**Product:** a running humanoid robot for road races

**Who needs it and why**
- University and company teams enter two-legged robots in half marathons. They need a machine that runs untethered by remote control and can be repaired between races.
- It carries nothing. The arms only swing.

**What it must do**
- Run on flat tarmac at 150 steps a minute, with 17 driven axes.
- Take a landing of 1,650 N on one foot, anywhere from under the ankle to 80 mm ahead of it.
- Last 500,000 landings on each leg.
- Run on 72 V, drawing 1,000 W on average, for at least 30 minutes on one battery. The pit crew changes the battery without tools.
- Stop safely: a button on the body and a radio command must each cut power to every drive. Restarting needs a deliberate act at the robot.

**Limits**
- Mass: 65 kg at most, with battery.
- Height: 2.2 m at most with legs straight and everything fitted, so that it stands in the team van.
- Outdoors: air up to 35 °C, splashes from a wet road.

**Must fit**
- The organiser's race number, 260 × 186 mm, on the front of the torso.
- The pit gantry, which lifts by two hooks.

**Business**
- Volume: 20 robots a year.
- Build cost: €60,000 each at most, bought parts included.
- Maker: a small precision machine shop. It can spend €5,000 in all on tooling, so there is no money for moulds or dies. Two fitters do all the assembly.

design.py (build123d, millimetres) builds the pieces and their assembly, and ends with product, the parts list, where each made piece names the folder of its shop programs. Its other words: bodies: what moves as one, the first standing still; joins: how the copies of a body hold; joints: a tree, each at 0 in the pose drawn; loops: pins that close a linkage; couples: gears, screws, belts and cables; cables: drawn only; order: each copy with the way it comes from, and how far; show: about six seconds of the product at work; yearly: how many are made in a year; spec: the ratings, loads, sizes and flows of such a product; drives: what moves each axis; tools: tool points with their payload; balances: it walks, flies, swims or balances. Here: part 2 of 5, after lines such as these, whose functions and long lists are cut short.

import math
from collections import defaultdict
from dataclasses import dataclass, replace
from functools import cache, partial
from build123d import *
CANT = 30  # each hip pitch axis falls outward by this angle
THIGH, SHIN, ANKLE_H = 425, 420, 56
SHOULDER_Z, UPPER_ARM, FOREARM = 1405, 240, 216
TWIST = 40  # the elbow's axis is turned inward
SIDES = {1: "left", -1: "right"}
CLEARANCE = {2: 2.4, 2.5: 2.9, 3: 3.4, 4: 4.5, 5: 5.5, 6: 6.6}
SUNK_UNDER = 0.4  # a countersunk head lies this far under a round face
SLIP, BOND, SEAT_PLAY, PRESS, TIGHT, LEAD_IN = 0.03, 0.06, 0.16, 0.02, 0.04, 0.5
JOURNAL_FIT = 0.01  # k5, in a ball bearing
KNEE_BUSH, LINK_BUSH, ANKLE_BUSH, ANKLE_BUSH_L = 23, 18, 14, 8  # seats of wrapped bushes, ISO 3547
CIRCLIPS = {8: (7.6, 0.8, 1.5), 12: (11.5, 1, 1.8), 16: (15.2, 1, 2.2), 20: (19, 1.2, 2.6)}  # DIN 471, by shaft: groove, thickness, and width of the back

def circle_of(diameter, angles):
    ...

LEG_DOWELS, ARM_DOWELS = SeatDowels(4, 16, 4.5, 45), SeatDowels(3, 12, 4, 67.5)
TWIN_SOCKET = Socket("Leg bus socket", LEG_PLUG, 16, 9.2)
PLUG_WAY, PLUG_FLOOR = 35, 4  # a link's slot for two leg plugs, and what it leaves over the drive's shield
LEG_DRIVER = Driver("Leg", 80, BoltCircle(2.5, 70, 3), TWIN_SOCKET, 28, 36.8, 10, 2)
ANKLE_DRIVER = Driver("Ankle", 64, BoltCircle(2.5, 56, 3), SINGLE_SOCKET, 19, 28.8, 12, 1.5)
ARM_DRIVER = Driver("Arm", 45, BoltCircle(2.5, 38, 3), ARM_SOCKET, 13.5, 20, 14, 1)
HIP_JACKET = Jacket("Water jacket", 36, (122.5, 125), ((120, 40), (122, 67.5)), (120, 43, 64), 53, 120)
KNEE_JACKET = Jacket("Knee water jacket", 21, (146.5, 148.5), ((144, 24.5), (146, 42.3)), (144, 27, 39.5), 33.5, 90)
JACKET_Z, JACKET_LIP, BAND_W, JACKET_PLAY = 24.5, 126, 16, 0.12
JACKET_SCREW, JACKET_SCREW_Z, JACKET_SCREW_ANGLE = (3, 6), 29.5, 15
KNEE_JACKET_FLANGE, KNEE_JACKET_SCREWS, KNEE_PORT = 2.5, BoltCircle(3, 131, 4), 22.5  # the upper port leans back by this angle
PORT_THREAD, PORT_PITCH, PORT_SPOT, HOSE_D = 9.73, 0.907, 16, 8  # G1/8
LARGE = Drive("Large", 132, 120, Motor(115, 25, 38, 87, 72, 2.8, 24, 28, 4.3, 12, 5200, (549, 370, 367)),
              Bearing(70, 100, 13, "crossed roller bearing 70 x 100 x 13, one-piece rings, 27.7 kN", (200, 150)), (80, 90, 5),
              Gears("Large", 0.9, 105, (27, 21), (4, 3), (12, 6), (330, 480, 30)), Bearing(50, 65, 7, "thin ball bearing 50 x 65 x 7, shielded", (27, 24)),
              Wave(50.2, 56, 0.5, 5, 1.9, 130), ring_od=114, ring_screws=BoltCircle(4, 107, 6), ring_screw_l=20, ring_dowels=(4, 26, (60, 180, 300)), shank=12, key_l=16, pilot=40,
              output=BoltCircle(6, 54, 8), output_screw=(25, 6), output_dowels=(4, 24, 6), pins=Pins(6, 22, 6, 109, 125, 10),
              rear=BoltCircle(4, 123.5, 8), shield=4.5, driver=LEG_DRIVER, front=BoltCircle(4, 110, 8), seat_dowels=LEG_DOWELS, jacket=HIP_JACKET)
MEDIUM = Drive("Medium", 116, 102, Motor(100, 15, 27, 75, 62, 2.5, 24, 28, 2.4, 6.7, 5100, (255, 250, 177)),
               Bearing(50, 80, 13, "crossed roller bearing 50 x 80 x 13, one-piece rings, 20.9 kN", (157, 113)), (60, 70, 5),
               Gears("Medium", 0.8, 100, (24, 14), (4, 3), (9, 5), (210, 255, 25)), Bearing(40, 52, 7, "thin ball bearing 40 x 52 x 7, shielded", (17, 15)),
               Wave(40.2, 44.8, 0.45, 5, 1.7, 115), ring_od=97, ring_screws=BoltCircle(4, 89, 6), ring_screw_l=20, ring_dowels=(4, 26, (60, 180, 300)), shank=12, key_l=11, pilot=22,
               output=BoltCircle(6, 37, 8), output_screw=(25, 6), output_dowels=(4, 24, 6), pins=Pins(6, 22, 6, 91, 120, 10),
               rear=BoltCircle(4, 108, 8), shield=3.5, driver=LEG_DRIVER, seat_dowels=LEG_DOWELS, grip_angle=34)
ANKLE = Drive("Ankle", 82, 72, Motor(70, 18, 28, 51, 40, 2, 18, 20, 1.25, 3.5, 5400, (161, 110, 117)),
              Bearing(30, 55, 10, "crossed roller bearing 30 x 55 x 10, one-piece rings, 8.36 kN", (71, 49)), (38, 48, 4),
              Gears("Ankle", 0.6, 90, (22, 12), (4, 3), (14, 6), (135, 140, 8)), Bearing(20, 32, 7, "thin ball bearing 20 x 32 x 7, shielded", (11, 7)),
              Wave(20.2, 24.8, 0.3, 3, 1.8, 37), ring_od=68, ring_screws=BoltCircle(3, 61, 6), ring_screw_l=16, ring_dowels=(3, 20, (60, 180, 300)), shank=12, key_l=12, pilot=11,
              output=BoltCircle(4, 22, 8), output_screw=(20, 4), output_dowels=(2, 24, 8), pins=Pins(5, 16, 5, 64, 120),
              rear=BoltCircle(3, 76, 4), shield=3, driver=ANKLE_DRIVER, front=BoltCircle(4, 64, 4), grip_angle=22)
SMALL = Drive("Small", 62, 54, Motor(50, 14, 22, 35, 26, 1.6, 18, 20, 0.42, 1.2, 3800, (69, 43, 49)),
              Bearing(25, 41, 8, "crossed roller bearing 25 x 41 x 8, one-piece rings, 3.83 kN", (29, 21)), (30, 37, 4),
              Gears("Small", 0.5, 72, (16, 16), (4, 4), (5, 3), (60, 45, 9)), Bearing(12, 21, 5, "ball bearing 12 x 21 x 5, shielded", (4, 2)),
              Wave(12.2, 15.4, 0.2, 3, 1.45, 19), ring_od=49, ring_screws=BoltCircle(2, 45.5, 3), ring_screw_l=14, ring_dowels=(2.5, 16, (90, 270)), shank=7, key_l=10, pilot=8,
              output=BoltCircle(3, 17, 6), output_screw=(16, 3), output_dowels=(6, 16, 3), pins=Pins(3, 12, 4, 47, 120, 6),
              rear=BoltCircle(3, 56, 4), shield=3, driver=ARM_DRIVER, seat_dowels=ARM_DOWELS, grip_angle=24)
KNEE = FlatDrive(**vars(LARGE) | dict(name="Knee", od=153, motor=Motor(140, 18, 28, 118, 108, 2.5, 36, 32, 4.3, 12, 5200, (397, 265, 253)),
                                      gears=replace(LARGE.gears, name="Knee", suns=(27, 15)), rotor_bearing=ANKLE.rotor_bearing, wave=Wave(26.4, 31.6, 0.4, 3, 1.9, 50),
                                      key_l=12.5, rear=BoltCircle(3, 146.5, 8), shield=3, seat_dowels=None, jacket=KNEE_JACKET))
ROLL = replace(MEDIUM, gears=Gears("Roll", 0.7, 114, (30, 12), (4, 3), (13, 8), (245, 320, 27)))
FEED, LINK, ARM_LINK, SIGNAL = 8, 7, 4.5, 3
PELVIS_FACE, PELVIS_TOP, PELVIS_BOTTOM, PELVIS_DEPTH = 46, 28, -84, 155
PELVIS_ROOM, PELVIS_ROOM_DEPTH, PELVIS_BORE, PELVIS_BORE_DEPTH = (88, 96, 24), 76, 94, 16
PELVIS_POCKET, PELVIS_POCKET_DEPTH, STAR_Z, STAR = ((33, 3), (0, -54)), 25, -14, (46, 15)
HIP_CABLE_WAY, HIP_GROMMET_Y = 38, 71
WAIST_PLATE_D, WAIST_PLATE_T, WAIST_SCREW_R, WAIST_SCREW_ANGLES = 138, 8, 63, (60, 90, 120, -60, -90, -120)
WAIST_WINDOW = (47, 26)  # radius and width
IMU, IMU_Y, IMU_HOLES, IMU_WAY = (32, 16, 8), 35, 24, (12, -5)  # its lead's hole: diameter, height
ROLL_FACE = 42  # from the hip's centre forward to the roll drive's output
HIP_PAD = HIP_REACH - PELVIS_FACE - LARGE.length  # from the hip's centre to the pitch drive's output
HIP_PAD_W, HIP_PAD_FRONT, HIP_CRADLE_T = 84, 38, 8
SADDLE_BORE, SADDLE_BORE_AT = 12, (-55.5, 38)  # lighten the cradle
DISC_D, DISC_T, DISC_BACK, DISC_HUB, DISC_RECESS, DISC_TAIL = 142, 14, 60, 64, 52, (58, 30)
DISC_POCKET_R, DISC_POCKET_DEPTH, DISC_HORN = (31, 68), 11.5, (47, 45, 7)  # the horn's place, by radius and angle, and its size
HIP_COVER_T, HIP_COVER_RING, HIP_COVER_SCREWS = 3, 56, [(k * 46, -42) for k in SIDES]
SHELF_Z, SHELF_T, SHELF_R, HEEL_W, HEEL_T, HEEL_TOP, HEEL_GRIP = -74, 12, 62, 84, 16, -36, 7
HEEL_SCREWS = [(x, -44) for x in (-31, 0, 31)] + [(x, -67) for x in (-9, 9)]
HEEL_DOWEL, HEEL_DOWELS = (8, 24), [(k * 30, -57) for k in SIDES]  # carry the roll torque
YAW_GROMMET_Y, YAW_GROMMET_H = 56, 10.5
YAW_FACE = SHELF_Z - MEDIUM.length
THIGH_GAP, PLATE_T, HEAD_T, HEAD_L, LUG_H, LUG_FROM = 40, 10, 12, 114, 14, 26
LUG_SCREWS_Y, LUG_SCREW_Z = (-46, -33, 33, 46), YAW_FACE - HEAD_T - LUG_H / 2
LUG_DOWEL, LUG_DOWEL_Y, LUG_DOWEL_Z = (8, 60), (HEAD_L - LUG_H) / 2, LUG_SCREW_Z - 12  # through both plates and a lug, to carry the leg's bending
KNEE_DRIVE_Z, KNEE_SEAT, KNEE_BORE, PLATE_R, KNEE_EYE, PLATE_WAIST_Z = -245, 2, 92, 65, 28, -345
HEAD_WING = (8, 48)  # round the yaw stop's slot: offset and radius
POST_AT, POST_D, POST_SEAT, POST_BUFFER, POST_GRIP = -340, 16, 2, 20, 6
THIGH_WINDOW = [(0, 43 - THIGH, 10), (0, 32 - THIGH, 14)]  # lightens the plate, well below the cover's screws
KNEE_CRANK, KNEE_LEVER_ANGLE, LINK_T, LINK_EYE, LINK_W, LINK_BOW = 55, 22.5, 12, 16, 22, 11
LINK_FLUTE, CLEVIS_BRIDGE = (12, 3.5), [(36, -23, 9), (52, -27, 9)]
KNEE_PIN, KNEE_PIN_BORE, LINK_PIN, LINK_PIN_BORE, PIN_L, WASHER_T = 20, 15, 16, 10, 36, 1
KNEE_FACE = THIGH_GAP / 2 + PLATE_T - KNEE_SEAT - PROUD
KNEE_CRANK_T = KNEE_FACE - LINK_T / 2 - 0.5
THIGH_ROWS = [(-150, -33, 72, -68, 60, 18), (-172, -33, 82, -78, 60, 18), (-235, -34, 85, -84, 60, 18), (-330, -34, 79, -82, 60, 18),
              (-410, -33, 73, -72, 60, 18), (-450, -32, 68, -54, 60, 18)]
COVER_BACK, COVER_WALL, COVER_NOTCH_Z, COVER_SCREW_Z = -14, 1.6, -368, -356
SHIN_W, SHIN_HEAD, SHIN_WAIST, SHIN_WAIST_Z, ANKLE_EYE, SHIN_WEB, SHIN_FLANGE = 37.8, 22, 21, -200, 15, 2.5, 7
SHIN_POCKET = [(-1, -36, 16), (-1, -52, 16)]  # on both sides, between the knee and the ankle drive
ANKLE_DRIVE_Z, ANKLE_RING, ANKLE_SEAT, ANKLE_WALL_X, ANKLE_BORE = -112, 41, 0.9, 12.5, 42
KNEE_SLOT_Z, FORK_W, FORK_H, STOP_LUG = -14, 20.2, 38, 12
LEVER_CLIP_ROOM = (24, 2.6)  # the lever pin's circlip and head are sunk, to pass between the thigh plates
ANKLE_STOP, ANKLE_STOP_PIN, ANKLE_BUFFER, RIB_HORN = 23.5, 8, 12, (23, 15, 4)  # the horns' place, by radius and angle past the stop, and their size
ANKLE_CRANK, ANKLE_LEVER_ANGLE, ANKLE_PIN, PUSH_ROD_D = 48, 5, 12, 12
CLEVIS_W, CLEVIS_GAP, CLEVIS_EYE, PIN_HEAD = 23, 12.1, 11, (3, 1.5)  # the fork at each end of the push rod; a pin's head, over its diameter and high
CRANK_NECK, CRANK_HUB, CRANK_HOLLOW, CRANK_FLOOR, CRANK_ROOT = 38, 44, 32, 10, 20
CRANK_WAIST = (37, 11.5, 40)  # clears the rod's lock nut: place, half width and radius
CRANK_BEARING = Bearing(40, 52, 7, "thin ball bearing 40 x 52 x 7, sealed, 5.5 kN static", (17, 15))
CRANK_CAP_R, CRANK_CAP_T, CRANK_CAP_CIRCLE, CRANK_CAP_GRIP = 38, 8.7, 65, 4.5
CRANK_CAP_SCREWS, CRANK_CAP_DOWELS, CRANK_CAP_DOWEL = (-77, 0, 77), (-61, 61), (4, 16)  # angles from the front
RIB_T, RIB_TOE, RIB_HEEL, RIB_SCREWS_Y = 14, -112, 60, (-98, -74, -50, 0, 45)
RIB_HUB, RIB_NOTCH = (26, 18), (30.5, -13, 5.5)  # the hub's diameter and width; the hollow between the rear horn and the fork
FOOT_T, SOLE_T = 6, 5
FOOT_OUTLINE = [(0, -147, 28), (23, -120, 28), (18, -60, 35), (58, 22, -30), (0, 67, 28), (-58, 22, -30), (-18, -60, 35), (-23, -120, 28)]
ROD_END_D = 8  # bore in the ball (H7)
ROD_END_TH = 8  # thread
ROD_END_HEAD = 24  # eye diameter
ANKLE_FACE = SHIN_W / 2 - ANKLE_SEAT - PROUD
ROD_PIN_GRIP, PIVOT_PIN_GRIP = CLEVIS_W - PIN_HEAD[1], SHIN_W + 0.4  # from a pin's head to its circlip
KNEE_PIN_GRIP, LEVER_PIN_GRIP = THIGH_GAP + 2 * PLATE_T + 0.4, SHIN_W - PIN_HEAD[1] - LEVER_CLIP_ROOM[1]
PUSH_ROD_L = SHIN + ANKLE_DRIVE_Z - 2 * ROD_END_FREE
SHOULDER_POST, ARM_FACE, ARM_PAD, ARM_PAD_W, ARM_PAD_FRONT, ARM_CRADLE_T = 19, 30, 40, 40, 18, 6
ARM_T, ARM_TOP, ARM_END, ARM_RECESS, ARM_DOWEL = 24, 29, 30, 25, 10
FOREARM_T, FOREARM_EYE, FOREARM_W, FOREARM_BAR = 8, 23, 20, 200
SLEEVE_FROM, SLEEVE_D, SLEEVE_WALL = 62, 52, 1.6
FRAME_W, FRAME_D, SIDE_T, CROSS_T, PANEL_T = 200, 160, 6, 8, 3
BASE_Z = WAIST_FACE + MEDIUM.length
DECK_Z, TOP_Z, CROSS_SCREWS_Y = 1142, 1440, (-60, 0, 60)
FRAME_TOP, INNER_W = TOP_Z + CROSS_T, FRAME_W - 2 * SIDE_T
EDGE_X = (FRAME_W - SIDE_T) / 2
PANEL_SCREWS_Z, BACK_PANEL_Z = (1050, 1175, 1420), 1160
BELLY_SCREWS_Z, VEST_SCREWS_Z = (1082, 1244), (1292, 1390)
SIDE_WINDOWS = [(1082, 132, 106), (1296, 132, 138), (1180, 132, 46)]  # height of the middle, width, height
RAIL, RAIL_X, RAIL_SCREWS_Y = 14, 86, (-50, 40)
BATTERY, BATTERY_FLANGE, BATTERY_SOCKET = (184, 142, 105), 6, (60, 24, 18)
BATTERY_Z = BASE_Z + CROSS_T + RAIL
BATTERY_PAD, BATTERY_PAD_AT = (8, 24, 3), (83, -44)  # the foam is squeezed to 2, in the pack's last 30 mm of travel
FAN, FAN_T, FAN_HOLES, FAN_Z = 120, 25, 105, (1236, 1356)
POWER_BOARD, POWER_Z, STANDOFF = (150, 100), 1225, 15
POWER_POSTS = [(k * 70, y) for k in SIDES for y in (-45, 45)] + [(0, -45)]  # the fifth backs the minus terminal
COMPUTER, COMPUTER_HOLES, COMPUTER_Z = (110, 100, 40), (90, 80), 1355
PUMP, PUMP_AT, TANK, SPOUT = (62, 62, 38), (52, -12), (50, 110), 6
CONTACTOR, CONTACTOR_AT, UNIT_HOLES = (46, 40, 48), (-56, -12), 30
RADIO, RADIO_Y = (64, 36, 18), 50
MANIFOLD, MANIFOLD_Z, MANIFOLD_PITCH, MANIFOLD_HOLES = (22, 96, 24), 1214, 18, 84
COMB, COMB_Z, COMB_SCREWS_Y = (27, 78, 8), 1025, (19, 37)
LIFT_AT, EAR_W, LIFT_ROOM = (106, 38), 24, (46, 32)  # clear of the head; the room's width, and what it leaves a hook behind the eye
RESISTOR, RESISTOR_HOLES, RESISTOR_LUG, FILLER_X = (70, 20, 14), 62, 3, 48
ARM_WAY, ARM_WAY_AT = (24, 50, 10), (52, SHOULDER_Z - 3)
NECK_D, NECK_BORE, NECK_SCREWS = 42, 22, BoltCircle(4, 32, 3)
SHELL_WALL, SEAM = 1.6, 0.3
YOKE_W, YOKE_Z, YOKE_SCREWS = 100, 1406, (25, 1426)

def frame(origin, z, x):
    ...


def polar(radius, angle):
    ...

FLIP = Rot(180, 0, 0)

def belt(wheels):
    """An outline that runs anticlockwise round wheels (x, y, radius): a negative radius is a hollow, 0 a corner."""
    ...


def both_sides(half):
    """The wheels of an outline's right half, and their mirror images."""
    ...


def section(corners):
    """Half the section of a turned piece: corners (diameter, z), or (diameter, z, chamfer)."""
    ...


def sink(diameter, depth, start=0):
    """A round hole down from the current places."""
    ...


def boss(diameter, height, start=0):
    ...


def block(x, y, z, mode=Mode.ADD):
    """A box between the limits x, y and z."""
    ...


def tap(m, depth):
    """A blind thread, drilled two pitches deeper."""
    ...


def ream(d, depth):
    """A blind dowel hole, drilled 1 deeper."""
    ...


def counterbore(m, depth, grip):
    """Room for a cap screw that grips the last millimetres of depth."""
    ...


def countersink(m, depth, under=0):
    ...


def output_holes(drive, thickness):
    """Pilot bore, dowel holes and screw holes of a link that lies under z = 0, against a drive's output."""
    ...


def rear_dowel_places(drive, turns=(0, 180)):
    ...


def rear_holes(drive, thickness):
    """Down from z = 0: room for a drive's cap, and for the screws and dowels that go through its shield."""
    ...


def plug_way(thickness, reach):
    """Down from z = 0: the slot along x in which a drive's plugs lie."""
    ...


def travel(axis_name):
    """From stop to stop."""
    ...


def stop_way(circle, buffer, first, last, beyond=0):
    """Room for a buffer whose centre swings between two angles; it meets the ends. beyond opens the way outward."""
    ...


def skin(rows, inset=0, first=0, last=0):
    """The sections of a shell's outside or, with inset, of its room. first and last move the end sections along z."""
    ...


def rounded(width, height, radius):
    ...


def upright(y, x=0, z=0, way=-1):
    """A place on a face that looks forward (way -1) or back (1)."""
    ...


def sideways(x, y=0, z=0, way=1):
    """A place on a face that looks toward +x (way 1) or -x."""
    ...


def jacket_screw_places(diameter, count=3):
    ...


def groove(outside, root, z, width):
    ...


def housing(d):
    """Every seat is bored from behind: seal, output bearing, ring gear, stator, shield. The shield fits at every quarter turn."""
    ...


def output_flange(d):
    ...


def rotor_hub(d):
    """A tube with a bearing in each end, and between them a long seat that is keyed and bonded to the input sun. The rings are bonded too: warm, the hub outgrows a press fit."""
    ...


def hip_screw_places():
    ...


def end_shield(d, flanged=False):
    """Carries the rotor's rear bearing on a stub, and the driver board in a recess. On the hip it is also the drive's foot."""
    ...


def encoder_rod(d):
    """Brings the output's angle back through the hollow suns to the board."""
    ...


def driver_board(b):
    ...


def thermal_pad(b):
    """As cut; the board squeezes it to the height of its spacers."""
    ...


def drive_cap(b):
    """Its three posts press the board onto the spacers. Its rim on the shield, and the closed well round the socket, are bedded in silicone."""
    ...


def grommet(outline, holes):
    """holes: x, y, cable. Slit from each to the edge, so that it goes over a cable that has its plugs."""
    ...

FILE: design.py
@cache
def make_hip_grommet():
    x, y = TWIN_SOCKET.pitch / 2, PELVIS_BORE_DEPTH / 2 + LARGE.length - LARGE.plug_z
    return grommet(rounded(HIP_CABLE_WAY, PELVIS_BORE_DEPTH, 1), [(x, y, FEED), (-x, y, LINK)])


@cache
def make_yaw_grommet():
    height = MEDIUM.plug_z - MEDIUM.length - PLUG_FLOOR
    return grommet(Pos(0, YAW_GROMMET_H / 2) * rounded(PLUG_WAY, YAW_GROMMET_H, 1), [(TWIN_SOCKET.pitch / 2, height, LINK)])


@cache
def make_arm_grommet():
    return grommet(rounded(*ARM_WAY), [(0, 0, ARM_LINK)])


@cache
def make_sensor_grommet():
    return grommet(Face(Wire.make_circle((IMU_WAY[0] - BOND) / 2)), [(0, 0, SIGNAL)])


def jacket_sleeve(d, lip):
    """lip: the corners of its front, from the bore to the outside."""
    j, half = d.jacket, BAND_W / 2 + 0.5
    revolve(section([*lip, (j.od, j.port_z - half - 3.5), (j.band, j.port_z - half), (j.band, j.port_z + half), (j.od, min(j.port_z + half + 3.5, d.collar_z - LEAD_IN)),
                     (j.od, d.collar_z), (j.bores[1], d.collar_z, 0.8), (j.bores[1], j.channel[1] + 1.5), (j.bores[0], j.channel[1] - 0.5)]), Axis.Z)
    with Locations(*j.ports):
        sink(PORT_THREAD, 6)
        sink(PORT_SPOT, 2, -2)


@cache
def make_water_jacket():
    j, bore = HIP_JACKET, LARGE.nose + 0.2
    with BuildPart() as part:
        jacket_sleeve(LARGE, [(j.bores[0], j.step - 0.5), (bore, j.step - 0.5), (bore, JACKET_Z), (JACKET_LIP, JACKET_Z, LEAD_IN),
                              (JACKET_LIP, j.step - 1.5), (j.od, j.step - 1.5, LEAD_IN)])
        with Locations(*jacket_screw_places(JACKET_LIP)):
            countersink(JACKET_SCREW[0], 4, SUNK_UNDER)
    return part.part


def knee_jacket_screw_places():
    return [Pos(0, 0, KNEE_JACKET.step - KNEE_JACKET_FLANGE) * p * FLIP for p in KNEE_JACKET_SCREWS.places]


@cache
def make_knee_water_jacket():
    j, bore, front = KNEE_JACKET, KNEE.nose + 1, KNEE_JACKET.step - KNEE_JACKET_FLANGE
    with BuildPart() as part:
        jacket_sleeve(KNEE, [(j.bores[0], j.step), (bore, j.step), (bore, front), (j.od, front, LEAD_IN)])
        with Locations(*knee_jacket_screw_places()):
            countersink(JACKET_SCREW[0], KNEE_JACKET_FLANGE)
    return part.part


@cache
def make_knee_housing():
    return housing(KNEE)


@cache
def make_knee_encoder_rod():
    return encoder_rod(KNEE)


@cache
def make_large_housing():
    return housing(LARGE)


@cache
def make_large_output_flange():
    return output_flange(LARGE)


@cache
def make_large_rotor_hub():
    return rotor_hub(LARGE)


@cache
def make_large_encoder_rod():
    return encoder_rod(LARGE)


@cache
def make_medium_housing():
    return housing(MEDIUM)


@cache
def make_medium_output_flange():
    return output_flange(MEDIUM)


@cache
def make_medium_rotor_hub():
    return rotor_hub(MEDIUM)


@cache
def make_medium_end_shield():
    return end_shield(MEDIUM)


@cache
def make_medium_encoder_rod():
    return encoder_rod(MEDIUM)


@cache
def make_roll_housing():
    return housing(ROLL)


@cache
def make_roll_encoder_rod():
    return encoder_rod(ROLL)


@cache
def make_ankle_housing():
    return housing(ANKLE)


@cache
def make_ankle_output_flange():
    return output_flange(ANKLE)


@cache
def make_ankle_rotor_hub():
    return rotor_hub(ANKLE)


@cache
def make_ankle_end_shield():
    return end_shield(ANKLE)


@cache
def make_ankle_encoder_rod():
    return encoder_rod(ANKLE)


@cache
def make_small_housing():
    return housing(SMALL)


@cache
def make_small_output_flange():
    return output_flange(SMALL)


@cache
def make_small_rotor_hub():
    return rotor_hub(SMALL)


@cache
def make_small_end_shield():
    return end_shield(SMALL)


@cache
def make_small_encoder_rod():
    return encoder_rod(SMALL)


@cache
def make_hip_end_shield():
    return end_shield(LARGE, flanged=True)


@cache
def make_leg_driver_board():
    return driver_board(LEG_DRIVER)


@cache
def make_leg_thermal_pad():
    return thermal_pad(LEG_DRIVER)


@cache
def make_leg_drive_cap():
    return drive_cap(LEG_DRIVER)


@cache
def make_ankle_driver_board():
    return driver_board(ANKLE_DRIVER)


@cache
def make_ankle_thermal_pad():
    return thermal_pad(ANKLE_DRIVER)


@cache
def make_ankle_drive_cap():
    return drive_cap(ANKLE_DRIVER)


@cache
def make_arm_driver_board():
    return driver_board(ARM_DRIVER)


@cache
def make_arm_thermal_pad():
    return thermal_pad(ARM_DRIVER)


@cache
def make_arm_drive_cap():
    return drive_cap(ARM_DRIVER)


# ---- Pelvis and hips
def hip_seat(side):
    """The pelvis's slanted face, with z pointing into it and x to the rear."""
    out = polar(1, -CANT)
    return frame((side * PELVIS_FACE * out[0], 0, PELVIS_FACE * out[1]), (-side * out[0], 0, -out[1]), (0, 1, 0))


def waist_screw_places():
    return [Pos(*polar(WAIST_SCREW_R, angle), 0) for angle in WAIST_SCREW_ANGLES]


@cache
def make_pelvis():
    def half_width(z):
        return (PELVIS_FACE + z * math.sin(math.radians(CANT))) / math.cos(math.radians(CANT))

    wedge = belt(both_sides([(half_width(z), z, 0) for z in (PELVIS_BOTTOM, PELVIS_TOP)]))
    pocket = belt(both_sides([(*PELVIS_POCKET[1], 9), (*PELVIS_POCKET[0], 9)]))
    arm, waist, wall = STAR[0] / 2 - 5, STAR[1] + 6, (PELVIS_DEPTH - PELVIS_ROOM[1]) / 2 + 2
    star = belt([w for a in range(0, 360, 90) for w in ((*polar(arm, a), 5), (*polar(waist, a + 45), -8))])
    with BuildPart() as part:
        extrude(upright(0) * wedge, PELVIS_DEPTH / 2, both=True)
        extrude(Pos(0, 0, PELVIS_TOP) * rounded(*PELVIS_ROOM), -PELVIS_ROOM_DEPTH, mode=Mode.SUBTRACT)
        with Locations(*[Pos(0, 0, PELVIS_TOP) * p for p in waist_screw_places()]):
            tap(5, 11)
        extrude(upright(-PELVIS_DEPTH / 2, 0, STAR_Z) * star, -wall, mode=Mode.SUBTRACT)
        with Locations(upright(PELVIS_DEPTH / 2, 0, IMU_WAY[1], 1)):
            sink(IMU_WAY[0], wall)
        for side in SIDES:
            extrude(upright(side * PELVIS_DEPTH / 2, way=side) * pocket, -PELVIS_POCKET_DEPTH, mode=Mode.SUBTRACT)
            with Locations(hip_seat(side) * FLIP):
                sink(PELVIS_BORE, PELVIS_BORE_DEPTH)
                block((0, PELVIS_DEPTH), (-HIP_CABLE_WAY / 2, HIP_CABLE_WAY / 2), (-PELVIS_BORE_DEPTH, 0), Mode.SUBTRACT)
                with Locations(*hip_screw_places()):
                    tap(5, 11)
            with Locations(*[hip_seat(side) * p * FLIP for p in rear_dowel_places(LARGE)]):
                ream(LEG_DOWELS.d + PRESS, LEG_DOWELS.proud + 1)
    return part.part


@cache
def make_waist_plate():
    """The ends of its left window are the waist's stops."""
    half = travel("waist")[1] - math.degrees((WAIST_WINDOW[1] - MEDIUM.pins.buffer) / MEDIUM.pins.circle)
    with BuildPart() as part:
        boss(WAIST_PLATE_D, WAIST_PLATE_T, -WAIST_PLATE_T)
        output_holes(MEDIUM, WAIST_PLATE_T)
        with BuildSketch():
            for middle in (0, 180):
                SlotArc(Edge.make_circle(WAIST_WINDOW[0], start_angle=middle - half, end_angle=middle + half), WAIST_WINDOW[1])
        extrude(amount=-WAIST_PLATE_T, mode=Mode.SUBTRACT)
        with Locations(*waist_screw_places()):
            sink(CLEARANCE[5], WAIST_PLATE_T)
        with Locations(*[(k * IMU_HOLES / 2, IMU_Y) for k in SIDES]):
            sink(3, WAIST_PLATE_T)
    return part.part


def cradle_pad(face, pad):
    """Where a cradle lies on the output that turns it, in the frame of the drive that it carries."""
    return frame((-pad, 0, face), (-1, 0, 0), (0, 0, 1))


def cradle(carried, turned_by, axis_name, face, pad, pad_width, pad_front, thickness):
    """A ring that carries one drive by its shield, and a saddle at right angles to it for the output of the drive before.
    That drive's two buffers swing round the saddle and meet a horn at its back."""
    radius, back, pins, (low, high) = max(carried.od / 2, carried.rear.circle / 2 + 4), carried.length + thickness, turned_by.pins, travel(axis_name)
    outline = belt([(0, 0, radius), (3 - pad, pad_width / 2 - 3, 3), (3 - pad, 3 - pad_width / 2, 3)])
    horn = (360 - pins.spread - high + low) / 2
    with BuildPart() as part:
        extrude(Pos(0, 0, face - pad_front) * outline, back - face + pad_front)
        with Locations((0, 0, carried.length)):
            sink(carried.od + 2, carried.length)
        block((-0.6 * radius, radius), (-radius, radius), (0, carried.length), Mode.SUBTRACT)
        with Locations((0, 0, back)):
            rear_holes(carried, thickness)
            with Locations(*carried.grip_places):
                sink(3, thickness)
        with Locations(cradle_pad(face, pad)):
            output_holes(turned_by, pad - 0.6 * radius)
        way = stop_way(pins.circle, pins.buffer, horn, 360 - horn, pins.circle / 4)
        extrude(cradle_pad(face, pad) * way, pins.proud, dir=(1, 0, 0), mode=Mode.SUBTRACT)
    return part.part


@cache
def make_hip_cradle():
    back = ROLL.length + HIP_CRADLE_T
    with BuildPart() as part:
        add(cradle(ROLL, LARGE, "hip pitch", ROLL_FACE, HIP_PAD, HIP_PAD_W, HIP_PAD_FRONT, HIP_CRADLE_T))
        with Locations(*[(SADDLE_BORE_AT[0], k * SADDLE_BORE_AT[1], back) for k in SIDES]):
            sink(SADDLE_BORE, back)
        with Locations((0, 0, back)):
            plug_way(HIP_CRADLE_T, ROLL.od)
    return part.part


ROLL_OUTPUT = frame((0, -ROLL_FACE, 0), (0, 1, 0), (1, 0, 0))
YAW_OUTPUT = frame((0, 0, YAW_FACE), (0, 0, 1), (0, 1, 0))


@cache
def make_hip_disc():
    """Two horns on its hub are the roll stops."""
    front, grip, (reach, angle, size) = -DISC_BACK - DISC_T, ROLL.output_screw[1], DISC_HORN
    horns = belt([(0, 0, DISC_HUB / 2), *((*polar(reach, 90 - k * angle), size) for k in SIDES)])
    way = stop_way(ROLL.pins.circle, ROLL.pins.buffer, *(90 + limit for limit in travel("hip roll")), 10)
    middle, half = sum(DISC_POCKET_R) / 2, (DISC_POCKET_R[1] - DISC_POCKET_R[0]) / 2
    with BuildPart() as part:
        extrude(upright(-DISC_BACK) * belt([(0, 0, DISC_D / 2), (0, -DISC_TAIL[0], DISC_TAIL[1])]), DISC_T)
        with BuildSketch(Plane(upright(front))):
            SlotArc(Edge.make_circle(middle, start_angle=-15, end_angle=195), 2 * half)
        extrude(amount=-DISC_POCKET_DEPTH, mode=Mode.SUBTRACT)
        extrude(upright(-ROLL_FACE) * (horns - way), DISC_BACK - ROLL_FACE, dir=(0, -1, 0))
        with Locations(upright(front)):
            sink(DISC_RECESS, -front - ROLL_FACE - grip)
        with Locations(ROLL_OUTPUT):
            output_holes(ROLL, grip)
        with Locations(*[upright(front, x, z) for x, z in HEEL_SCREWS]):
            counterbore(6, DISC_T, HEEL_GRIP)
        with Locations(*[upright(front, x, z) for x, z in HEEL_DOWELS]):
            sink(HEEL_DOWEL[0] - PRESS, DISC_T)
        with Locations(*[upright(front, x, z) for x, z in HIP_COVER_SCREWS]):
            tap(3, 8)
    return part.part


@cache
def make_hip_cover():
    """Hides the disc's screws; its spigot lies in the disc's recess, and two screws hold it."""
    with BuildPart() as part:
        extrude(belt([(0, 0, DISC_D / 2), (0, -DISC_TAIL[0], DISC_TAIL[1])]), HIP_COVER_T)
        fillet(part.edges().group_by(Axis.Z)[-1], HIP_COVER_T - 1)
        with Locations((0, 0, HIP_COVER_T)):
            sink(HIP_COVER_RING, 1)
        revolve(section([(DISC_RECESS - 4, 0), (DISC_RECESS - 4, -8), (DISC_RECESS - 2 * SEAM, -8, LEAD_IN), (DISC_RECESS - 2 * SEAM, 0)]), Axis.Z)
        with Locations(*[(x, z, HIP_COVER_T) for x, z in HIP_COVER_SCREWS]):
            countersink(3, HIP_COVER_T)
    return part.part


@cache
def make_yaw_shelf():
    top = SHELF_Z + SHELF_T
    outline = belt([(0, 0, SHELF_R), (3 - HEEL_W / 2, 3 - DISC_BACK, 3), (HEEL_W / 2 - 3, 3 - DISC_BACK, 3)])
    with BuildPart() as part:
        extrude(Pos(0, 0, SHELF_Z) * outline, HEEL_TOP - SHELF_Z)
        block((-SHELF_R, SHELF_R), (HEEL_T - DISC_BACK, SHELF_R), (top, HEEL_TOP), Mode.SUBTRACT)
        with Locations(Pos(0, 0, HEEL_TOP) * Rot(0, 0, 90)):
            rear_holes(MEDIUM, HEEL_TOP - SHELF_Z)
            plug_way(HEEL_TOP - SHELF_Z, SHELF_R)
            with Locations(*MEDIUM.rear.places):
                counterbore(4, HEEL_TOP - SHELF_Z, HIP_CRADLE_T)
        with Locations(*[upright(-DISC_BACK, x, z) for x, z in HEEL_SCREWS]):
            tap(6, 12)
        with Locations(*[upright(-DISC_BACK, x, z) for x, z in HEEL_DOWELS]):
            sink(HEEL_DOWEL[0] + PRESS, HEEL_T)
    return part.part


# ---- Thigh
def cover_screw_places():
    return [upright(-HEAD_L / 2, 0, YAW_FACE - HEAD_T), *(upright(-KNEE_EYE, k * (THIGH_GAP + PLATE_T) / 2, COVER_SCREW_Z) for k in SIDES)]


@cache
def make_thigh_head():
    """Its wing lies outward on both legs; the ends of the slot in it are the yaw stops."""
    x, y, under = THIGH_GAP / 2 + PLATE_T, HEAD_L / 2, YAW_FACE - HEAD_T
    with BuildPart() as part:
        extrude(Pos(0, 0, under) * rounded(2 * x, HEAD_L, 4), HEAD_T)
        with Locations((HEAD_WING[0], 0, under)):
            boss(2 * HEAD_WING[1], HEAD_T)
        block((-y, -x), (-y, y), (under, YAW_FACE), Mode.SUBTRACT)
        fillet([e for e in part.edges().filter_by(Axis.Z) if abs(e.center().X - x) < 0.01 and abs(e.center().Y) < HEAD_WING[1]], 5.5)
        extrude(Pos(0, 0, under) * stop_way(MEDIUM.pins.circle, MEDIUM.pins.buffer, *travel("hip yaw")), HEAD_T, dir=(0, 0, 1), mode=Mode.SUBTRACT)
        for k in SIDES:
            block((-THIGH_GAP / 2, THIGH_GAP / 2), (k * LUG_FROM, k * y), (under - LUG_H, under))
            block((-THIGH_GAP / 2, THIGH_GAP / 2), (k * (y - LUG_H), k * y), (LUG_DOWEL_Z - LUG_H / 2, under))
            with Locations(sideways(THIGH_GAP / 2, k * LUG_DOWEL_Y, LUG_DOWEL_Z)):
                sink(LUG_DOWEL[0] - PRESS, THIGH_GAP)
        with Locations(YAW_OUTPUT):
            output_holes(MEDIUM, HEAD_T)
        with Locations(*[sideways(k * THIGH_GAP / 2, at, LUG_SCREW_Z, k) for k in SIDES for at in LUG_SCREWS_Y]):
            tap(6, 14)
        with Locations(*[upright(k * y, 0, under, k) for k in SIDES]):
            tap(3, 9)
    return part.part


@cache
def make_thigh_plate():
    """One piece for both sides of both thighs; the outer one carries the knee drive."""
    inner, outer, top = THIGH_GAP / 2, THIGH_GAP / 2 + PLATE_T, YAW_FACE - HEAD_T
    outline = belt(both_sides([(0, -THIGH, KNEE_EYE), (KNEE_EYE + 60, PLATE_WAIST_Z, -60), (0.01, KNEE_DRIVE_Z, PLATE_R), (HEAD_L / 2, top, 0)]))
    with BuildPart() as part:
        extrude(sideways(inner) * outline, PLATE_T)
        extrude(sideways(outer) * belt(THIGH_WINDOW), -PLATE_T, mode=Mode.SUBTRACT)
        with Locations(sideways(outer, 0, KNEE_DRIVE_Z)):
            sink(KNEE.nose + SEAT_PLAY, KNEE_SEAT)
            sink(KNEE_BORE, PLATE_T)
        with Locations(*[sideways(inner, 0, KNEE_DRIVE_Z, -1) * p for p in KNEE.front.places]):
            counterbore(4, PLATE_T - KNEE_SEAT, 4)
        with Locations(*[sideways(outer, 0, KNEE_DRIVE_Z) * Rot(0, 0, -90) * p for p in circle_of(KNEE.pins.circle, KNEE.pins.angles[1:])]):
            sink(KNEE.pins.d + PRESS, PLATE_T)
        with Locations(*[sideways(outer, y, LUG_SCREW_Z) for y in LUG_SCREWS_Y]):
            counterbore(6, PLATE_T, 4)
        with Locations(sideways(outer, 0, POST_AT)):
            counterbore(6, PLATE_T, POST_GRIP)
        with Locations(sideways(inner, 0, POST_AT, -1)):
            sink(POST_D, POST_SEAT)
        with Locations(sideways(outer, 0, -THIGH)):
            sink(KNEE_BUSH, PLATE_T)
        with Locations(*[sideways(outer, k * LUG_DOWEL_Y, LUG_DOWEL_Z) for k in SIDES]):
            sink(LUG_DOWEL[0] + PRESS, PLATE_T)
        with Locations(*[upright(k * KNEE_EYE, inner + PLATE_T / 2, COVER_SCREW_Z, k) for k in SIDES]):
            tap(3, 9)
    return part.part


@cache
def make_thigh_post():
    """Sunk in both plates, it brings their bushes into line. Its buffer stops the knee: bent, by the shin's lug; straight, by the link."""
    half = THIGH_GAP / 2 + POST_SEAT
    with BuildPart() as part:
        revolve(section([(0, -half), (POST_D - SLIP, -half, 0.3), (POST_D - SLIP, half, 0.3), (0, half)]), Axis.Z)
        with Locations(Pos(0, 0, half), FLIP * Pos(0, 0, half)):
            tap(6, 14)
    return part.part


def crank(drive, hub, thickness, neck, wheels):
    """On a drive's output: a hub that reaches through the link's wall by neck, and an arm along x, round wheels."""
    extrude(Pos(0, 0, -thickness) * belt([(0, 0, hub / 2), *wheels]), thickness - neck)
    boss(hub, neck, -neck)
    output_holes(drive, thickness)


@cache
def make_knee_crank():
    """The left one. A clevis carries the pin on both sides of the link; its bridge lies where the link never swings."""
    eye, reach = (KNEE_CRANK, 0, LINK_EYE), KNEE_FACE + PIN_L / 2 + 0.5
    with BuildPart() as part:
        crank(KNEE, 72, KNEE_CRANK_T, KNEE_FACE - THIGH_GAP / 2 + 1, [CLEVIS_BRIDGE[1], eye])
        extrude(Pos(0, 0, -reach) * belt([*CLEVIS_BRIDGE, eye]), reach - KNEE_CRANK_T)
        block((0, 2 * KNEE_CRANK), (-LINK_EYE - 2, KNEE_CRANK), (-KNEE_CRANK_T - LINK_T - 1, -KNEE_CRANK_T), Mode.SUBTRACT)
        with Locations((KNEE_CRANK, 0, 0)):
            sink(LINK_PIN - TIGHT, reach)
    return part.part


@cache
def make_right_knee_crank():
    with BuildPart() as part:
        add(make_knee_crank())
        mirror(about=Plane.XZ, mode=Mode.REPLACE)
    return part.part


def rod_pin_hole():
    """Through both cheeks of a fork; the pin's head lies flush in the first."""
    sink(ROD_END_D - TIGHT, CLEVIS_W)
    sink(ROD_END_D + PIN_HEAD[0] + 0.5, PIN_HEAD[1])


@cache
def make_ankle_crank():
    """Borne on both sides, by the drive and by a bearing on its far end. Its fork holds the rod's pin in the middle of the shin."""
    near, far, end = CLEVIS_W / 2 - ANKLE_FACE, -CLEVIS_W / 2 - ANKLE_FACE, -ANKLE_FACE - ANKLE_WALL_X - CRANK_BEARING.width
    x, half, sweep = CRANK_WAIST
    with BuildPart() as part:
        extrude(Pos(0, 0, far) * belt([(0, 0, CRANK_HUB / 2), (x, -half - sweep, -sweep), (ANKLE_CRANK, 0, CLEVIS_EYE), (x, half + sweep, -sweep)]), CLEVIS_W)
        block((CRANK_ROOT, 2 * ANKLE_CRANK), (-CRANK_HUB, CRANK_HUB), [k * CLEVIS_GAP / 2 - ANKLE_FACE for k in SIDES], Mode.SUBTRACT)
        boss(CRANK_NECK, -near, near)
        boss(CRANK_HUB, far - end - CRANK_BEARING.width, end + CRANK_BEARING.width)
        boss(CRANK_BEARING.bore + JOURNAL_FIT, CRANK_BEARING.width, end)
        with Locations(Pos(0, 0, end) * FLIP):
            sink(CRANK_HOLLOW, -end - CRANK_FLOOR)
        output_holes(ANKLE, CRANK_FLOOR)
        with Locations((ANKLE_CRANK, 0, near)):
            rod_pin_hole()
    return part.part


@cache
def make_knee_link():
    """Bowed forward, so that it clears the knee pin at full bend."""
    length, sweep = THIGH + KNEE_DRIVE_Z, 120
    outline = belt([(0, 0, LINK_EYE), (length / 2, LINK_BOW - LINK_W / 2 - sweep, -sweep), (length, 0, LINK_EYE), (length / 2, LINK_BOW + LINK_W / 2 - 60, 60)])
    flute = Face(Wire([Edge.make_three_point_arc((28, LINK_BOW / 3), (length / 2, LINK_BOW), (length - 28, LINK_BOW / 3))]).offset_2d(LINK_FLUTE[0] / 2))
    with BuildPart() as part:
        extrude(outline, LINK_T / 2, both=True)
        for k in SIDES:
            extrude(Pos(0, 0, k * LINK_T / 2) * flute, LINK_FLUTE[1], dir=(0, 0, -k), mode=Mode.SUBTRACT)
        with Locations((0, 0, LINK_T / 2), (length, 0, LINK_T / 2)):
            sink(LINK_BUSH, LINK_T)
    return part.part


@cache
def make_crank_pin():
    """At the upper end of the knee's link, where the thigh plates keep it in."""
    half = PIN_L / 2
    with BuildPart() as part:
        revolve(section([(LINK_PIN_BORE, -half), (LINK_PIN, -half, 1), (LINK_PIN, half, 1), (LINK_PIN_BORE, half)]), Axis.Z)
    return part.part


def headed_pin(d, grip, bore=0):
    """Its head bears on z = 0; a circlip follows after grip."""
    (root, clip, _), head = CIRCLIPS[d], d + PIN_HEAD[0]
    end = -grip - clip - 1.6
    with BuildPart() as part:
        revolve(section([(bore, end), (d, end, LEAD_IN), *groove(d, root, -grip - clip - 0.1, clip + 0.1), (d, 0), (head, 0), (head, PIN_HEAD[1], 0.3), (bore, PIN_HEAD[1])]), Axis.Z)
    return part.part


@cache
def make_lever_pin():
    """At the lower end of the knee's link, in the shin's lever."""
    return headed_pin(LINK_PIN, LEVER_PIN_GRIP, LINK_PIN_BORE)


@cache
def make_knee_pin():
    return headed_pin(KNEE_PIN, KNEE_PIN_GRIP, KNEE_PIN_BORE)


@cache
def make_rod_pin():
    """At both ends of the push rod, in double shear."""
    return headed_pin(ROD_END_D, ROD_PIN_GRIP)


@cache
def make_pivot_pin():
    return headed_pin(ANKLE_PIN, PIVOT_PIN_GRIP)

def thigh_cover():
    places, bottom = cover_screw_places(), THIGH_ROWS[-1][0]
    with BuildPart() as part:
        loft(skin(THIGH_ROWS))
        loft(skin(THIGH_ROWS, COVER_WALL, 0.2, -0.2), mode=Mode.SUBTRACT)
        with Locations(*places):
            boss(9.6, 90)
        loft(skin(THIGH_ROWS, -0.2, 1, -1), mode=Mode.INTERSECT)
        block((-99, 99), (COVER_BACK, 99), (0, 2 * bottom), Mode.SUBTRACT)
        block((-99, THIGH_GAP / 2 + 1), (-99, 0), (COVER_NOTCH_Z, 2 * bottom), Mode.SUBTRACT)
        with Locations(sideways(99, 0, KNEE_DRIVE_Z)):
            sink(KNEE.od + 5, 99 - KNEE_FACE)
        with Locations(*[p * Pos(0, 0, 90) for p in places]):
            counterbore(3, 90, 4)
    return part.part


@cache
def make_left_thigh_cover():
    return thigh_cover()


@cache
def make_right_thigh_cover():
    with BuildPart() as part:
        add(make_left_thigh_cover())
        mirror(about=Plane.YZ, mode=Mode.REPLACE)
    return part.part


# ---- Shin and foot
KNEE_LEVER = polar(KNEE_CRANK, 90 + KNEE_LEVER_ANGLE)
ANKLE_LEVER = polar(ANKLE_CRANK, -ANKLE_LEVER_ANGLE)


def crank_cap_seat(side=1):
    """On the shin's inner side, looking inward, with x to the front."""
    return frame((-side * ANKLE_WALL_X, 0, ANKLE_DRIVE_Z), (-side, 0, 0), (0, -1, 0))


def ankle_screw_places(side=1):
    """On the crank room's wall: the drive's two front screws, and the two that the crank sweeps over."""
    first, *rear, last = (crank_cap_seat(side) * Pos(0, 0, -2 * ANKLE_WALL_X) * p for p in ANKLE.front.places)
    return [first, last], rear


@cache
def make_left_shin():
    """A rib runs along the lower edge of the ankle crank's room and ties the outer wall to both flanges."""
    half, ring, (post_y, post_z) = SHIN_W / 2, (0, ANKLE_DRIVE_Z, ANKLE_RING), polar(THIGH + POST_AT, 90 - travel("knee")[1])
    lug = (post_y - POST_BUFFER / 2 - STOP_LUG, post_z, STOP_LUG)
    outline = belt([(0, -SHIN, ANKLE_EYE), (SHIN_WAIST + 80, SHIN_WAIST_Z, -80), ring, lug, (SHIN_HEAD + 30, -22, -30), (0, 0, SHIN_HEAD),
                    (*KNEE_LEVER, LINK_EYE), (-SHIN_HEAD - 82, -34, -80), ring, (-SHIN_WAIST - 80, SHIN_WAIST_Z, -80)])
    flute = belt([(0, SHIN_WAIST_Z + 8, SHIN_WAIST - SHIN_FLANGE), (-8, SHIN_WAIST_Z + 35, 12), (-SHIN_WAIST - 80, SHIN_WAIST_Z, -80 - SHIN_FLANGE),
                  (0, FORK_H + 16 - SHIN, ANKLE_EYE + 1 - SHIN_FLANGE)])
    (eye_y, eye_z), eye, wall = polar(ANKLE_CRANK, -ANKLE_LEVER_ANGLE - travel("ankle")[0]), ROD_END_HEAD / 2 + 1, half - ANKLE_SEAT - ANKLE_WALL_X
    crank_room = Pos(0, ANKLE_DRIVE_Z) * belt([(0, 0, CRANK_HUB / 2 + 1.5), (60, -90, 0), (60, eye_z + eye, 0), (eye_y, eye_z, eye)])
    front_screws, rear_screws = ankle_screw_places()
    with BuildPart() as part:
        extrude(sideways(0) * outline, half, both=True)
        for k in SIDES:
            for pocket in (flute, belt(SHIN_POCKET)):
                extrude(sideways(k * half) * pocket, k * (SHIN_WEB / 2 - half), mode=Mode.SUBTRACT)
        extrude(sideways(-half) * crank_room, half + ANKLE_WALL_X, mode=Mode.SUBTRACT)
        for end, beyond, width in ((KNEE_SLOT_Z, 2 * KNEE_CRANK, LINK_T + 2), (FORK_H - SHIN, -SHIN - 2 * FORK_H, FORK_W)):
            extrude(upright(0, 0, (end + beyond) / 2) * rounded(width, abs(beyond - end), 6.5), 50, both=True, mode=Mode.SUBTRACT)
        with Locations(sideways(half, 0, ANKLE_DRIVE_Z)):
            sink(ANKLE.nose + SEAT_PLAY, ANKLE_SEAT)
            sink(ANKLE_BORE, half - ANKLE_WALL_X)
            with Locations(*circle_of(-ANKLE.pins.circle, ANKLE.pins.angles[1:])):
                sink(ANKLE.pins.d + PRESS, half - ANKLE_WALL_X)
        block((-half, -ANKLE_WALL_X), (-60, 60), [ANKLE_DRIVE_Z + k * (CRANK_CAP_R + 0.5) for k in SIDES], Mode.SUBTRACT)
        with Locations(*[p * Pos(0, 0, 2 * ANKLE_WALL_X) for p in front_screws]):
            counterbore(ANKLE.front.m, 2 * ANKLE_WALL_X + wall, wall)
        with Locations(*rear_screws):
            countersink(ANKLE.front.m, wall, SUNK_UNDER)
        with Locations(crank_cap_seat()):
            with Locations(*circle_of(CRANK_CAP_CIRCLE, CRANK_CAP_SCREWS)):
                tap(4, 10.5)
            with Locations(*circle_of(CRANK_CAP_CIRCLE, CRANK_CAP_DOWELS)):
                sink(CRANK_CAP_DOWEL[0] - PRESS, SHIN_W)
        for at, bore in (((0, 0), KNEE_PIN - TIGHT), (KNEE_LEVER, LINK_PIN - TIGHT), ((0, -SHIN), ANKLE_BUSH), ((0, ANKLE_STOP - SHIN), ANKLE_STOP_PIN - PRESS)):
            with Locations(sideways(half, *at)):
                sink(bore, SHIN_W)
        with Locations(sideways(half, *KNEE_LEVER)):
            sink(LINK_PIN + PIN_HEAD[0] + 0.5, PIN_HEAD[1])
        with Locations(sideways(-half, *KNEE_LEVER, -1)):
            sink(*LEVER_CLIP_ROOM)
    return part.part


@cache
def make_right_shin():
    with BuildPart() as part:
        add(make_left_shin())
        mirror(about=Plane.YZ, mode=Mode.REPLACE)
    return part.part


@cache
def make_crank_cap():
    """Carries the ankle crank's second bearing. Its dowel holes in the shin are reamed with the drive's seat."""
    ears = [(*polar(CRANK_CAP_CIRCLE / 2, CRANK_CAP_SCREWS[k]), 6) for k in (0, -1)]
    with BuildPart() as part:
        extrude(belt([ears[0], (0, 0, CRANK_CAP_R), ears[1], (0, 0, CRANK_BEARING.od / 2 + 4)]), CRANK_CAP_T)
        with Locations(FLIP):
            sink(CRANK_BEARING.od + SLIP, CRANK_BEARING.width + SEAM)
        with Locations((0, 0, CRANK_CAP_T)):
            with Locations(*circle_of(CRANK_CAP_CIRCLE, CRANK_CAP_SCREWS)):
                counterbore(4, CRANK_CAP_T, CRANK_CAP_GRIP)
            with Locations(*circle_of(CRANK_CAP_CIRCLE, CRANK_CAP_DOWELS)):
                sink(CRANK_CAP_DOWEL[0] + PRESS, CRANK_CAP_T)
    return part.part


@cache
def make_push_rod():
    with BuildPart() as part:
        boss(PUSH_ROD_D, PUSH_ROD_L)
        with Locations(Pos(0, 0, PUSH_ROD_L), FLIP):
            tap(ROD_END_TH, 18)
    return part.part


FOOT_TOP = SOLE_T + FOOT_T - ANKLE_H


@cache
def make_foot_rib():
    """Its two horns meet the buffer in the shin's fork. A fork on its heel holds the rod's pin, in line with the rib."""
    (reach, past, size), (first, last), (notch_y, notch_z, notch) = RIB_HORN, (90 + limit for limit in travel("ankle")), RIB_NOTCH
    outline = belt([(RIB_TOE, FOOT_TOP, 0), (RIB_HEEL, FOOT_TOP, 0), (*ANKLE_LEVER, CLEVIS_EYE), (notch_y, notch_z, -notch), (*polar(reach, first - past), size),
                    (*polar(reach + 2, last + past), size + 1), (-85, 26, -55), (RIB_TOE + 6, FOOT_TOP + 10, 6)])
    with BuildPart() as part:
        extrude(sideways(0) * outline, CLEVIS_W / 2, both=True)
        for k in SIDES:
            block((k * RIB_T / 2, k * CLEVIS_W), (RIB_TOE, notch_y - 2), (FOOT_TOP, ANKLE_H), Mode.SUBTRACT)
        block((-CLEVIS_GAP / 2, CLEVIS_GAP / 2), (notch_y, 2 * ANKLE_CRANK), (notch_z - notch + 0.5, ANKLE_H), Mode.SUBTRACT)
        with Locations(sideways(-RIB_HUB[1] / 2)):
            boss(*RIB_HUB)
        for window in (belt([(-26, -24, 5.5), (8, -24, 5.5)]), stop_way(2 * ANKLE_STOP, ANKLE_BUFFER, first, last, 10)):
            extrude(sideways(0) * window, RIB_T / 2, both=True, mode=Mode.SUBTRACT)
        with Locations(sideways(RIB_HUB[1] / 2)):
            sink(ANKLE_PIN - TIGHT, RIB_HUB[1])
        with Locations(sideways(CLEVIS_W / 2, *ANKLE_LEVER)):
            rod_pin_hole()
        with Locations(*[Pos(0, y, FOOT_TOP) * FLIP for y in RIB_SCREWS_Y]):
            tap(6, 12)
    return part.part


@cache
def make_foot_plate():
    with BuildPart() as part:
        extrude(belt(FOOT_OUTLINE), FOOT_T)
        with Locations(*[Pos(0, y, 0) * FLIP for y in RIB_SCREWS_Y]):
            countersink(6, FOOT_T)
    return part.part


@cache
def make_sole():
    with BuildPart() as part:
        extrude(belt(FOOT_OUTLINE), SOLE_T)
    return part.part


# ---- Arms
ARM_OUTPUT = frame((0, -ARM_FACE, 0), (0, 1, 0), (1, 0, 0))
ARM_Y = -ARM_FACE - ARM_T / 2


@cache
def make_shoulder_post():
    with BuildPart() as part:
        boss(SMALL.od + 2, SHOULDER_POST, -SHOULDER_POST)
        rear_holes(SMALL, SHOULDER_POST)
    return part.part


@cache
def make_arm_cradle():
    """Carries the shoulder's roll drive, and again the elbow's."""
    return cradle(SMALL, SMALL, "shoulder pitch", ARM_FACE, ARM_PAD, ARM_PAD_W, ARM_PAD_FRONT, ARM_CRADLE_T)


def elbow_foot(side):
    """The dowel's and the screws' places, where the elbow's cradle lies on the upper arm's end."""
    case = Pos(0, ARM_Y, -UPPER_ARM) * Rot(0, 0, -side * TWIST) * frame((side * ARM_FACE, 0, 0), (-side, 0, 0), (0, 0, -1))
    return [case * cradle_pad(ARM_FACE, ARM_PAD) * p * FLIP for p in SMALL.output.places]


def upper_arm(side):
    """The ends of a slot behind its head are the shoulder's roll stops."""
    end, grip, pins = ARM_PAD - UPPER_ARM, SMALL.output_screw[1], SMALL.pins
    way = stop_way(pins.circle, pins.buffer, *sorted(90 + side * (pins.spread - 90 - limit) for limit in travel("shoulder roll")))
    with BuildPart() as part:
        extrude(upright(-ARM_FACE) * belt([(0, 0, ARM_TOP), (-ARM_END / 2, end, 0), (ARM_END / 2, end, 0)]), ARM_T)
        extrude(upright(-ARM_FACE) * belt([(0, -42, ARM_TOP - 5), (0, end + 28, ARM_END / 2 - 1)]), ARM_T - 2.5, mode=Mode.SUBTRACT)
        extrude(upright(-ARM_FACE) * way, pins.proud, dir=(0, -1, 0), mode=Mode.SUBTRACT)
        with Locations(upright(-ARM_FACE - ARM_T)):
            sink(ARM_RECESS, ARM_T - grip)
        with Locations(ARM_OUTPUT):
            output_holes(SMALL, grip)
        dowel, *screws = elbow_foot(side)
        with Locations(dowel):
            sink(3 - PRESS, ARM_DOWEL + 1)
        with Locations(*screws):
            tap(3, 9)
    return part.part


@cache
def make_left_upper_arm():
    return upper_arm(1)


@cache
def make_right_upper_arm():
    return upper_arm(-1)


@cache
def make_forearm():
    half = FOREARM_W / 2
    with BuildPart() as part:
        extrude(belt([(0, 0, FOREARM_EYE), (SLEEVE_FROM - 4, -half - 40, -40), (FOREARM_BAR, -half, 0), (FOREARM_BAR, half, 0), (SLEEVE_FROM - 4, half + 40, -40)]), -FOREARM_T)
        extrude(belt([(SLEEVE_FROM + 25, 0, 5), (FOREARM_BAR - 30, 0, 5)]), -FOREARM_T, mode=Mode.SUBTRACT)
        output_holes(SMALL, FOREARM_T)
        with Locations(sideways(FOREARM_BAR, 0, -FOREARM_T / 2)):
            tap(4, 11)
    return part.part


@cache
def make_forearm_sleeve():
    """Along z from the elbow's axis."""
    room = (SLEEVE_FROM + 8, FOREARM_BAR - 8)
    with BuildPart() as part:
        boss(SLEEVE_D, FOREARM - SLEEVE_FROM, SLEEVE_FROM)
        fillet(part.edges().filter_by(GeomType.CIRCLE), 12)
        revolve(section([(0, room[0]), (SLEEVE_D - 2 * SLEEVE_WALL, room[0], 4), (SLEEVE_D - 2 * SLEEVE_WALL, room[1]), (0, room[1])]), Axis.Z, mode=Mode.SUBTRACT)
        block((-FOREARM_W / 2 - SEAM, FOREARM_W / 2 + SEAM), (-FOREARM_T / 2 - SEAM, FOREARM_T / 2 + SEAM), (0, FOREARM_BAR), Mode.SUBTRACT)
        with Locations((0, 0, FOREARM)):
            counterbore(4, FOREARM - FOREARM_BAR, 7)
    return part.part


# ---- Torso frame
def grid(width, height):
    return [(i * width / 2, k * height / 2) for i in SIDES for k in SIDES]


CROSS_Z = (BASE_Z, DECK_Z, TOP_Z)


@cache
def make_side_plate():
    """Lies flat: x runs fore and aft, y is the height over the floor."""
    with BuildPart() as part:
        block((-FRAME_D / 2, FRAME_D / 2), (BASE_Z, FRAME_TOP), (0, SIDE_T))
        for z, width, height in SIDE_WINDOWS:
            extrude(Pos(0, z) * rounded(width, height, 12), SIDE_T, mode=Mode.SUBTRACT)
        for k in SIDES:
            extrude(Pos(k * ARM_WAY_AT[0], ARM_WAY_AT[1]) * rounded(*ARM_WAY), SIDE_T, mode=Mode.SUBTRACT)
            block([k * LIFT_AT[1] + j * (EAR_W / 2 + SEAM) for j in SIDES], (TOP_Z - SEAM, FRAME_TOP), (0, SIDE_T), Mode.SUBTRACT)
        with Locations(frame((0, SHOULDER_Z, 0), (0, 0, -1), (0, -1, 0))):
            rear_holes(SMALL, SIDE_T)
        with Locations(*[(y, z + CROSS_T / 2, SIDE_T) for z in CROSS_Z for y in CROSS_SCREWS_Y]):
            sink(CLEARANCE[4], SIDE_T)
        with Locations(*[(k * MANIFOLD_HOLES / 2, MANIFOLD_Z, SIDE_T) for k in SIDES]):
            sink(4, SIDE_T)
        with Locations(*[sideways(k * FRAME_D / 2, z, SIDE_T / 2, k) for k in SIDES for z in PANEL_SCREWS_Z + BELLY_SCREWS_Z + VEST_SCREWS_Z]):
            tap(3, 11)
        with Locations(*[(k * y, COMB_Z, SIDE_T) for k in SIDES for y in COMB_SCREWS_Y], *[(k * RESISTOR_HOLES / 2, MANIFOLD_Z, SIDE_T) for k in SIDES]):
            sink(3, SIDE_T)
    return part.part


def cross_plate(windows):
    """The blank of a plate that is screwed between the side plates; windows: x, y, width, depth."""
    block((-INNER_W / 2, INNER_W / 2), (-FRAME_D / 2, FRAME_D / 2), (0, CROSS_T))
    for x, y, width, depth in windows:
        extrude(Pos(x, y) * rounded(width, depth, 6), CROSS_T, mode=Mode.SUBTRACT)
    with Locations(*[sideways(k * INNER_W / 2, y, CROSS_T / 2, k) for k in SIDES for y in CROSS_SCREWS_Y]):
        tap(4, 11)


@cache
def make_base_plate():
    with BuildPart() as part:
        cross_plate([(0, k * 65, 140, 14) for k in SIDES] + [(k * 68, 0, 20, 100) for k in SIDES])
        with Locations(Pos(0, 0, CROSS_T) * Rot(0, 0, -90)):
            rear_holes(MEDIUM, CROSS_T)
            plug_way(CROSS_T, MEDIUM.od / 2 + 1)
        with Locations((0, 0, CROSS_T)):
            with Locations(*[(k * RAIL_X, y) for k in SIDES for y in RAIL_SCREWS_Y]):
                sink(4, CROSS_T)
    return part.part


def unit_screw_places(x, y):
    return [Pos(x + k * UNIT_HOLES / 2, y, 0) for k in SIDES]


@cache
def make_deck_plate():
    with BuildPart() as part:
        cross_plate([(0, 38, 156, 72), (0, -49, 156, 50)])
        with Locations(*[p * FLIP for at in (PUMP_AT, CONTACTOR_AT) for p in unit_screw_places(*at)]):
            countersink(4, CROSS_T)
    return part.part


@cache
def make_top_plate():
    """Two ears reach through the side plates and carry the lifting eyes."""
    with BuildPart() as part:
        extrude(Pos(0, LIFT_AT[1]) * rounded(2 * LIFT_AT[0] + EAR_W, EAR_W, 10), CROSS_T)
        cross_plate([(0, -48, 156, 52)] + [(k * 51, y, 54, depth) for k in SIDES for y, depth in ((45, 58), (-3, 18))])
        with Locations((0, 0, CROSS_T)):
            sink(NECK_BORE, CROSS_T)
            with Locations(*NECK_SCREWS.places, *unit_screw_places(0, RADIO_Y)):
                sink(CLEARANCE[4], CROSS_T)
            with Locations(*[(k * LIFT_AT[0], LIFT_AT[1]) for k in SIDES]):
                sink(8, CROSS_T)
    return part.part


@cache
def make_front_panel():
    """Lies flat, seen from the front: y is the height over the floor."""
    socket_z = BATTERY_Z + BATTERY[2] / 2
    holes = [(k * EDGE_X, z) for k in SIDES for z in PANEL_SCREWS_Z + BELLY_SCREWS_Z + VEST_SCREWS_Z]
    holes += [(x, POWER_Z + z) for x, z in POWER_POSTS] + [(x, COMPUTER_Z + z) for x, z in grid(*COMPUTER_HOLES)]
    with BuildPart() as part:
        block((-FRAME_W / 2 - 3, FRAME_W / 2 + 3), (BASE_Z + 2 * CROSS_T, FRAME_TOP - 4), (0, PANEL_T))
        windows = [(0, POWER_Z, 160, 70), (0, COMPUTER_Z, 70, 90), (0, 1292, 160, 22), (0, 1140, 168, 56)]
        for x, z, width, height in windows + [(k * 59, socket_z - 18, 54, 62) for k in SIDES] + [(k * 70, COMPUTER_Z + 16, 32, 116) for k in SIDES]:
            extrude(Pos(x, z) * rounded(width, height, 8), PANEL_T, mode=Mode.SUBTRACT)
        with Locations((0, 0, PANEL_T)):
            with Locations(*holes):
                sink(CLEARANCE[3], PANEL_T)
            with Locations(*unit_screw_places(0, socket_z)):
                sink(CLEARANCE[4], PANEL_T)
            with Locations(*[(k * YOKE_SCREWS[0], YOKE_SCREWS[1]) for k in SIDES]):
                sink(3, PANEL_T)
    return part.part


@cache
def make_back_panel():
    with BuildPart() as part:
        block((-FRAME_W / 2 - 3, FRAME_W / 2 + 3), (BACK_PANEL_Z, FRAME_TOP - 4), (0, PANEL_T))
        for z in FAN_Z:
            for k in SIDES:
                extrude(Pos(k * 76, z) * rounded(22, 100, 8), PANEL_T, mode=Mode.SUBTRACT)
            with Locations((0, z, PANEL_T)):
                sink(FAN - 6, PANEL_T)
                with Locations(*grid(FAN_HOLES, FAN_HOLES)):
                    sink(CLEARANCE[4], PANEL_T)
        with Locations(*[(k * EDGE_X, z, PANEL_T) for k in SIDES for z in PANEL_SCREWS_Z + BELLY_SCREWS_Z + VEST_SCREWS_Z if z > BACK_PANEL_Z]):
            sink(CLEARANCE[3], PANEL_T)
    return part.part


@cache
def make_battery_rail():
    with BuildPart() as part:
        block((-RAIL / 2, RAIL / 2), (18 - FRAME_D / 2, FRAME_D / 2), (0, RAIL))
        with Locations(*[(0, y, RAIL) for y in RAIL_SCREWS_Y]):
            counterbore(4, RAIL, 9)
        with Locations(upright(FRAME_D / 2, 0, RAIL / 2, 1)):
            tap(5, 12)
    return part.part


@cache
def make_battery_pad():
    """Keeps the battery's nose down on its rails; faced with slide tape."""
    with BuildPart() as part:
        extrude(rounded(*BATTERY_PAD[:2], 2), BATTERY_PAD[2])
    return part.part
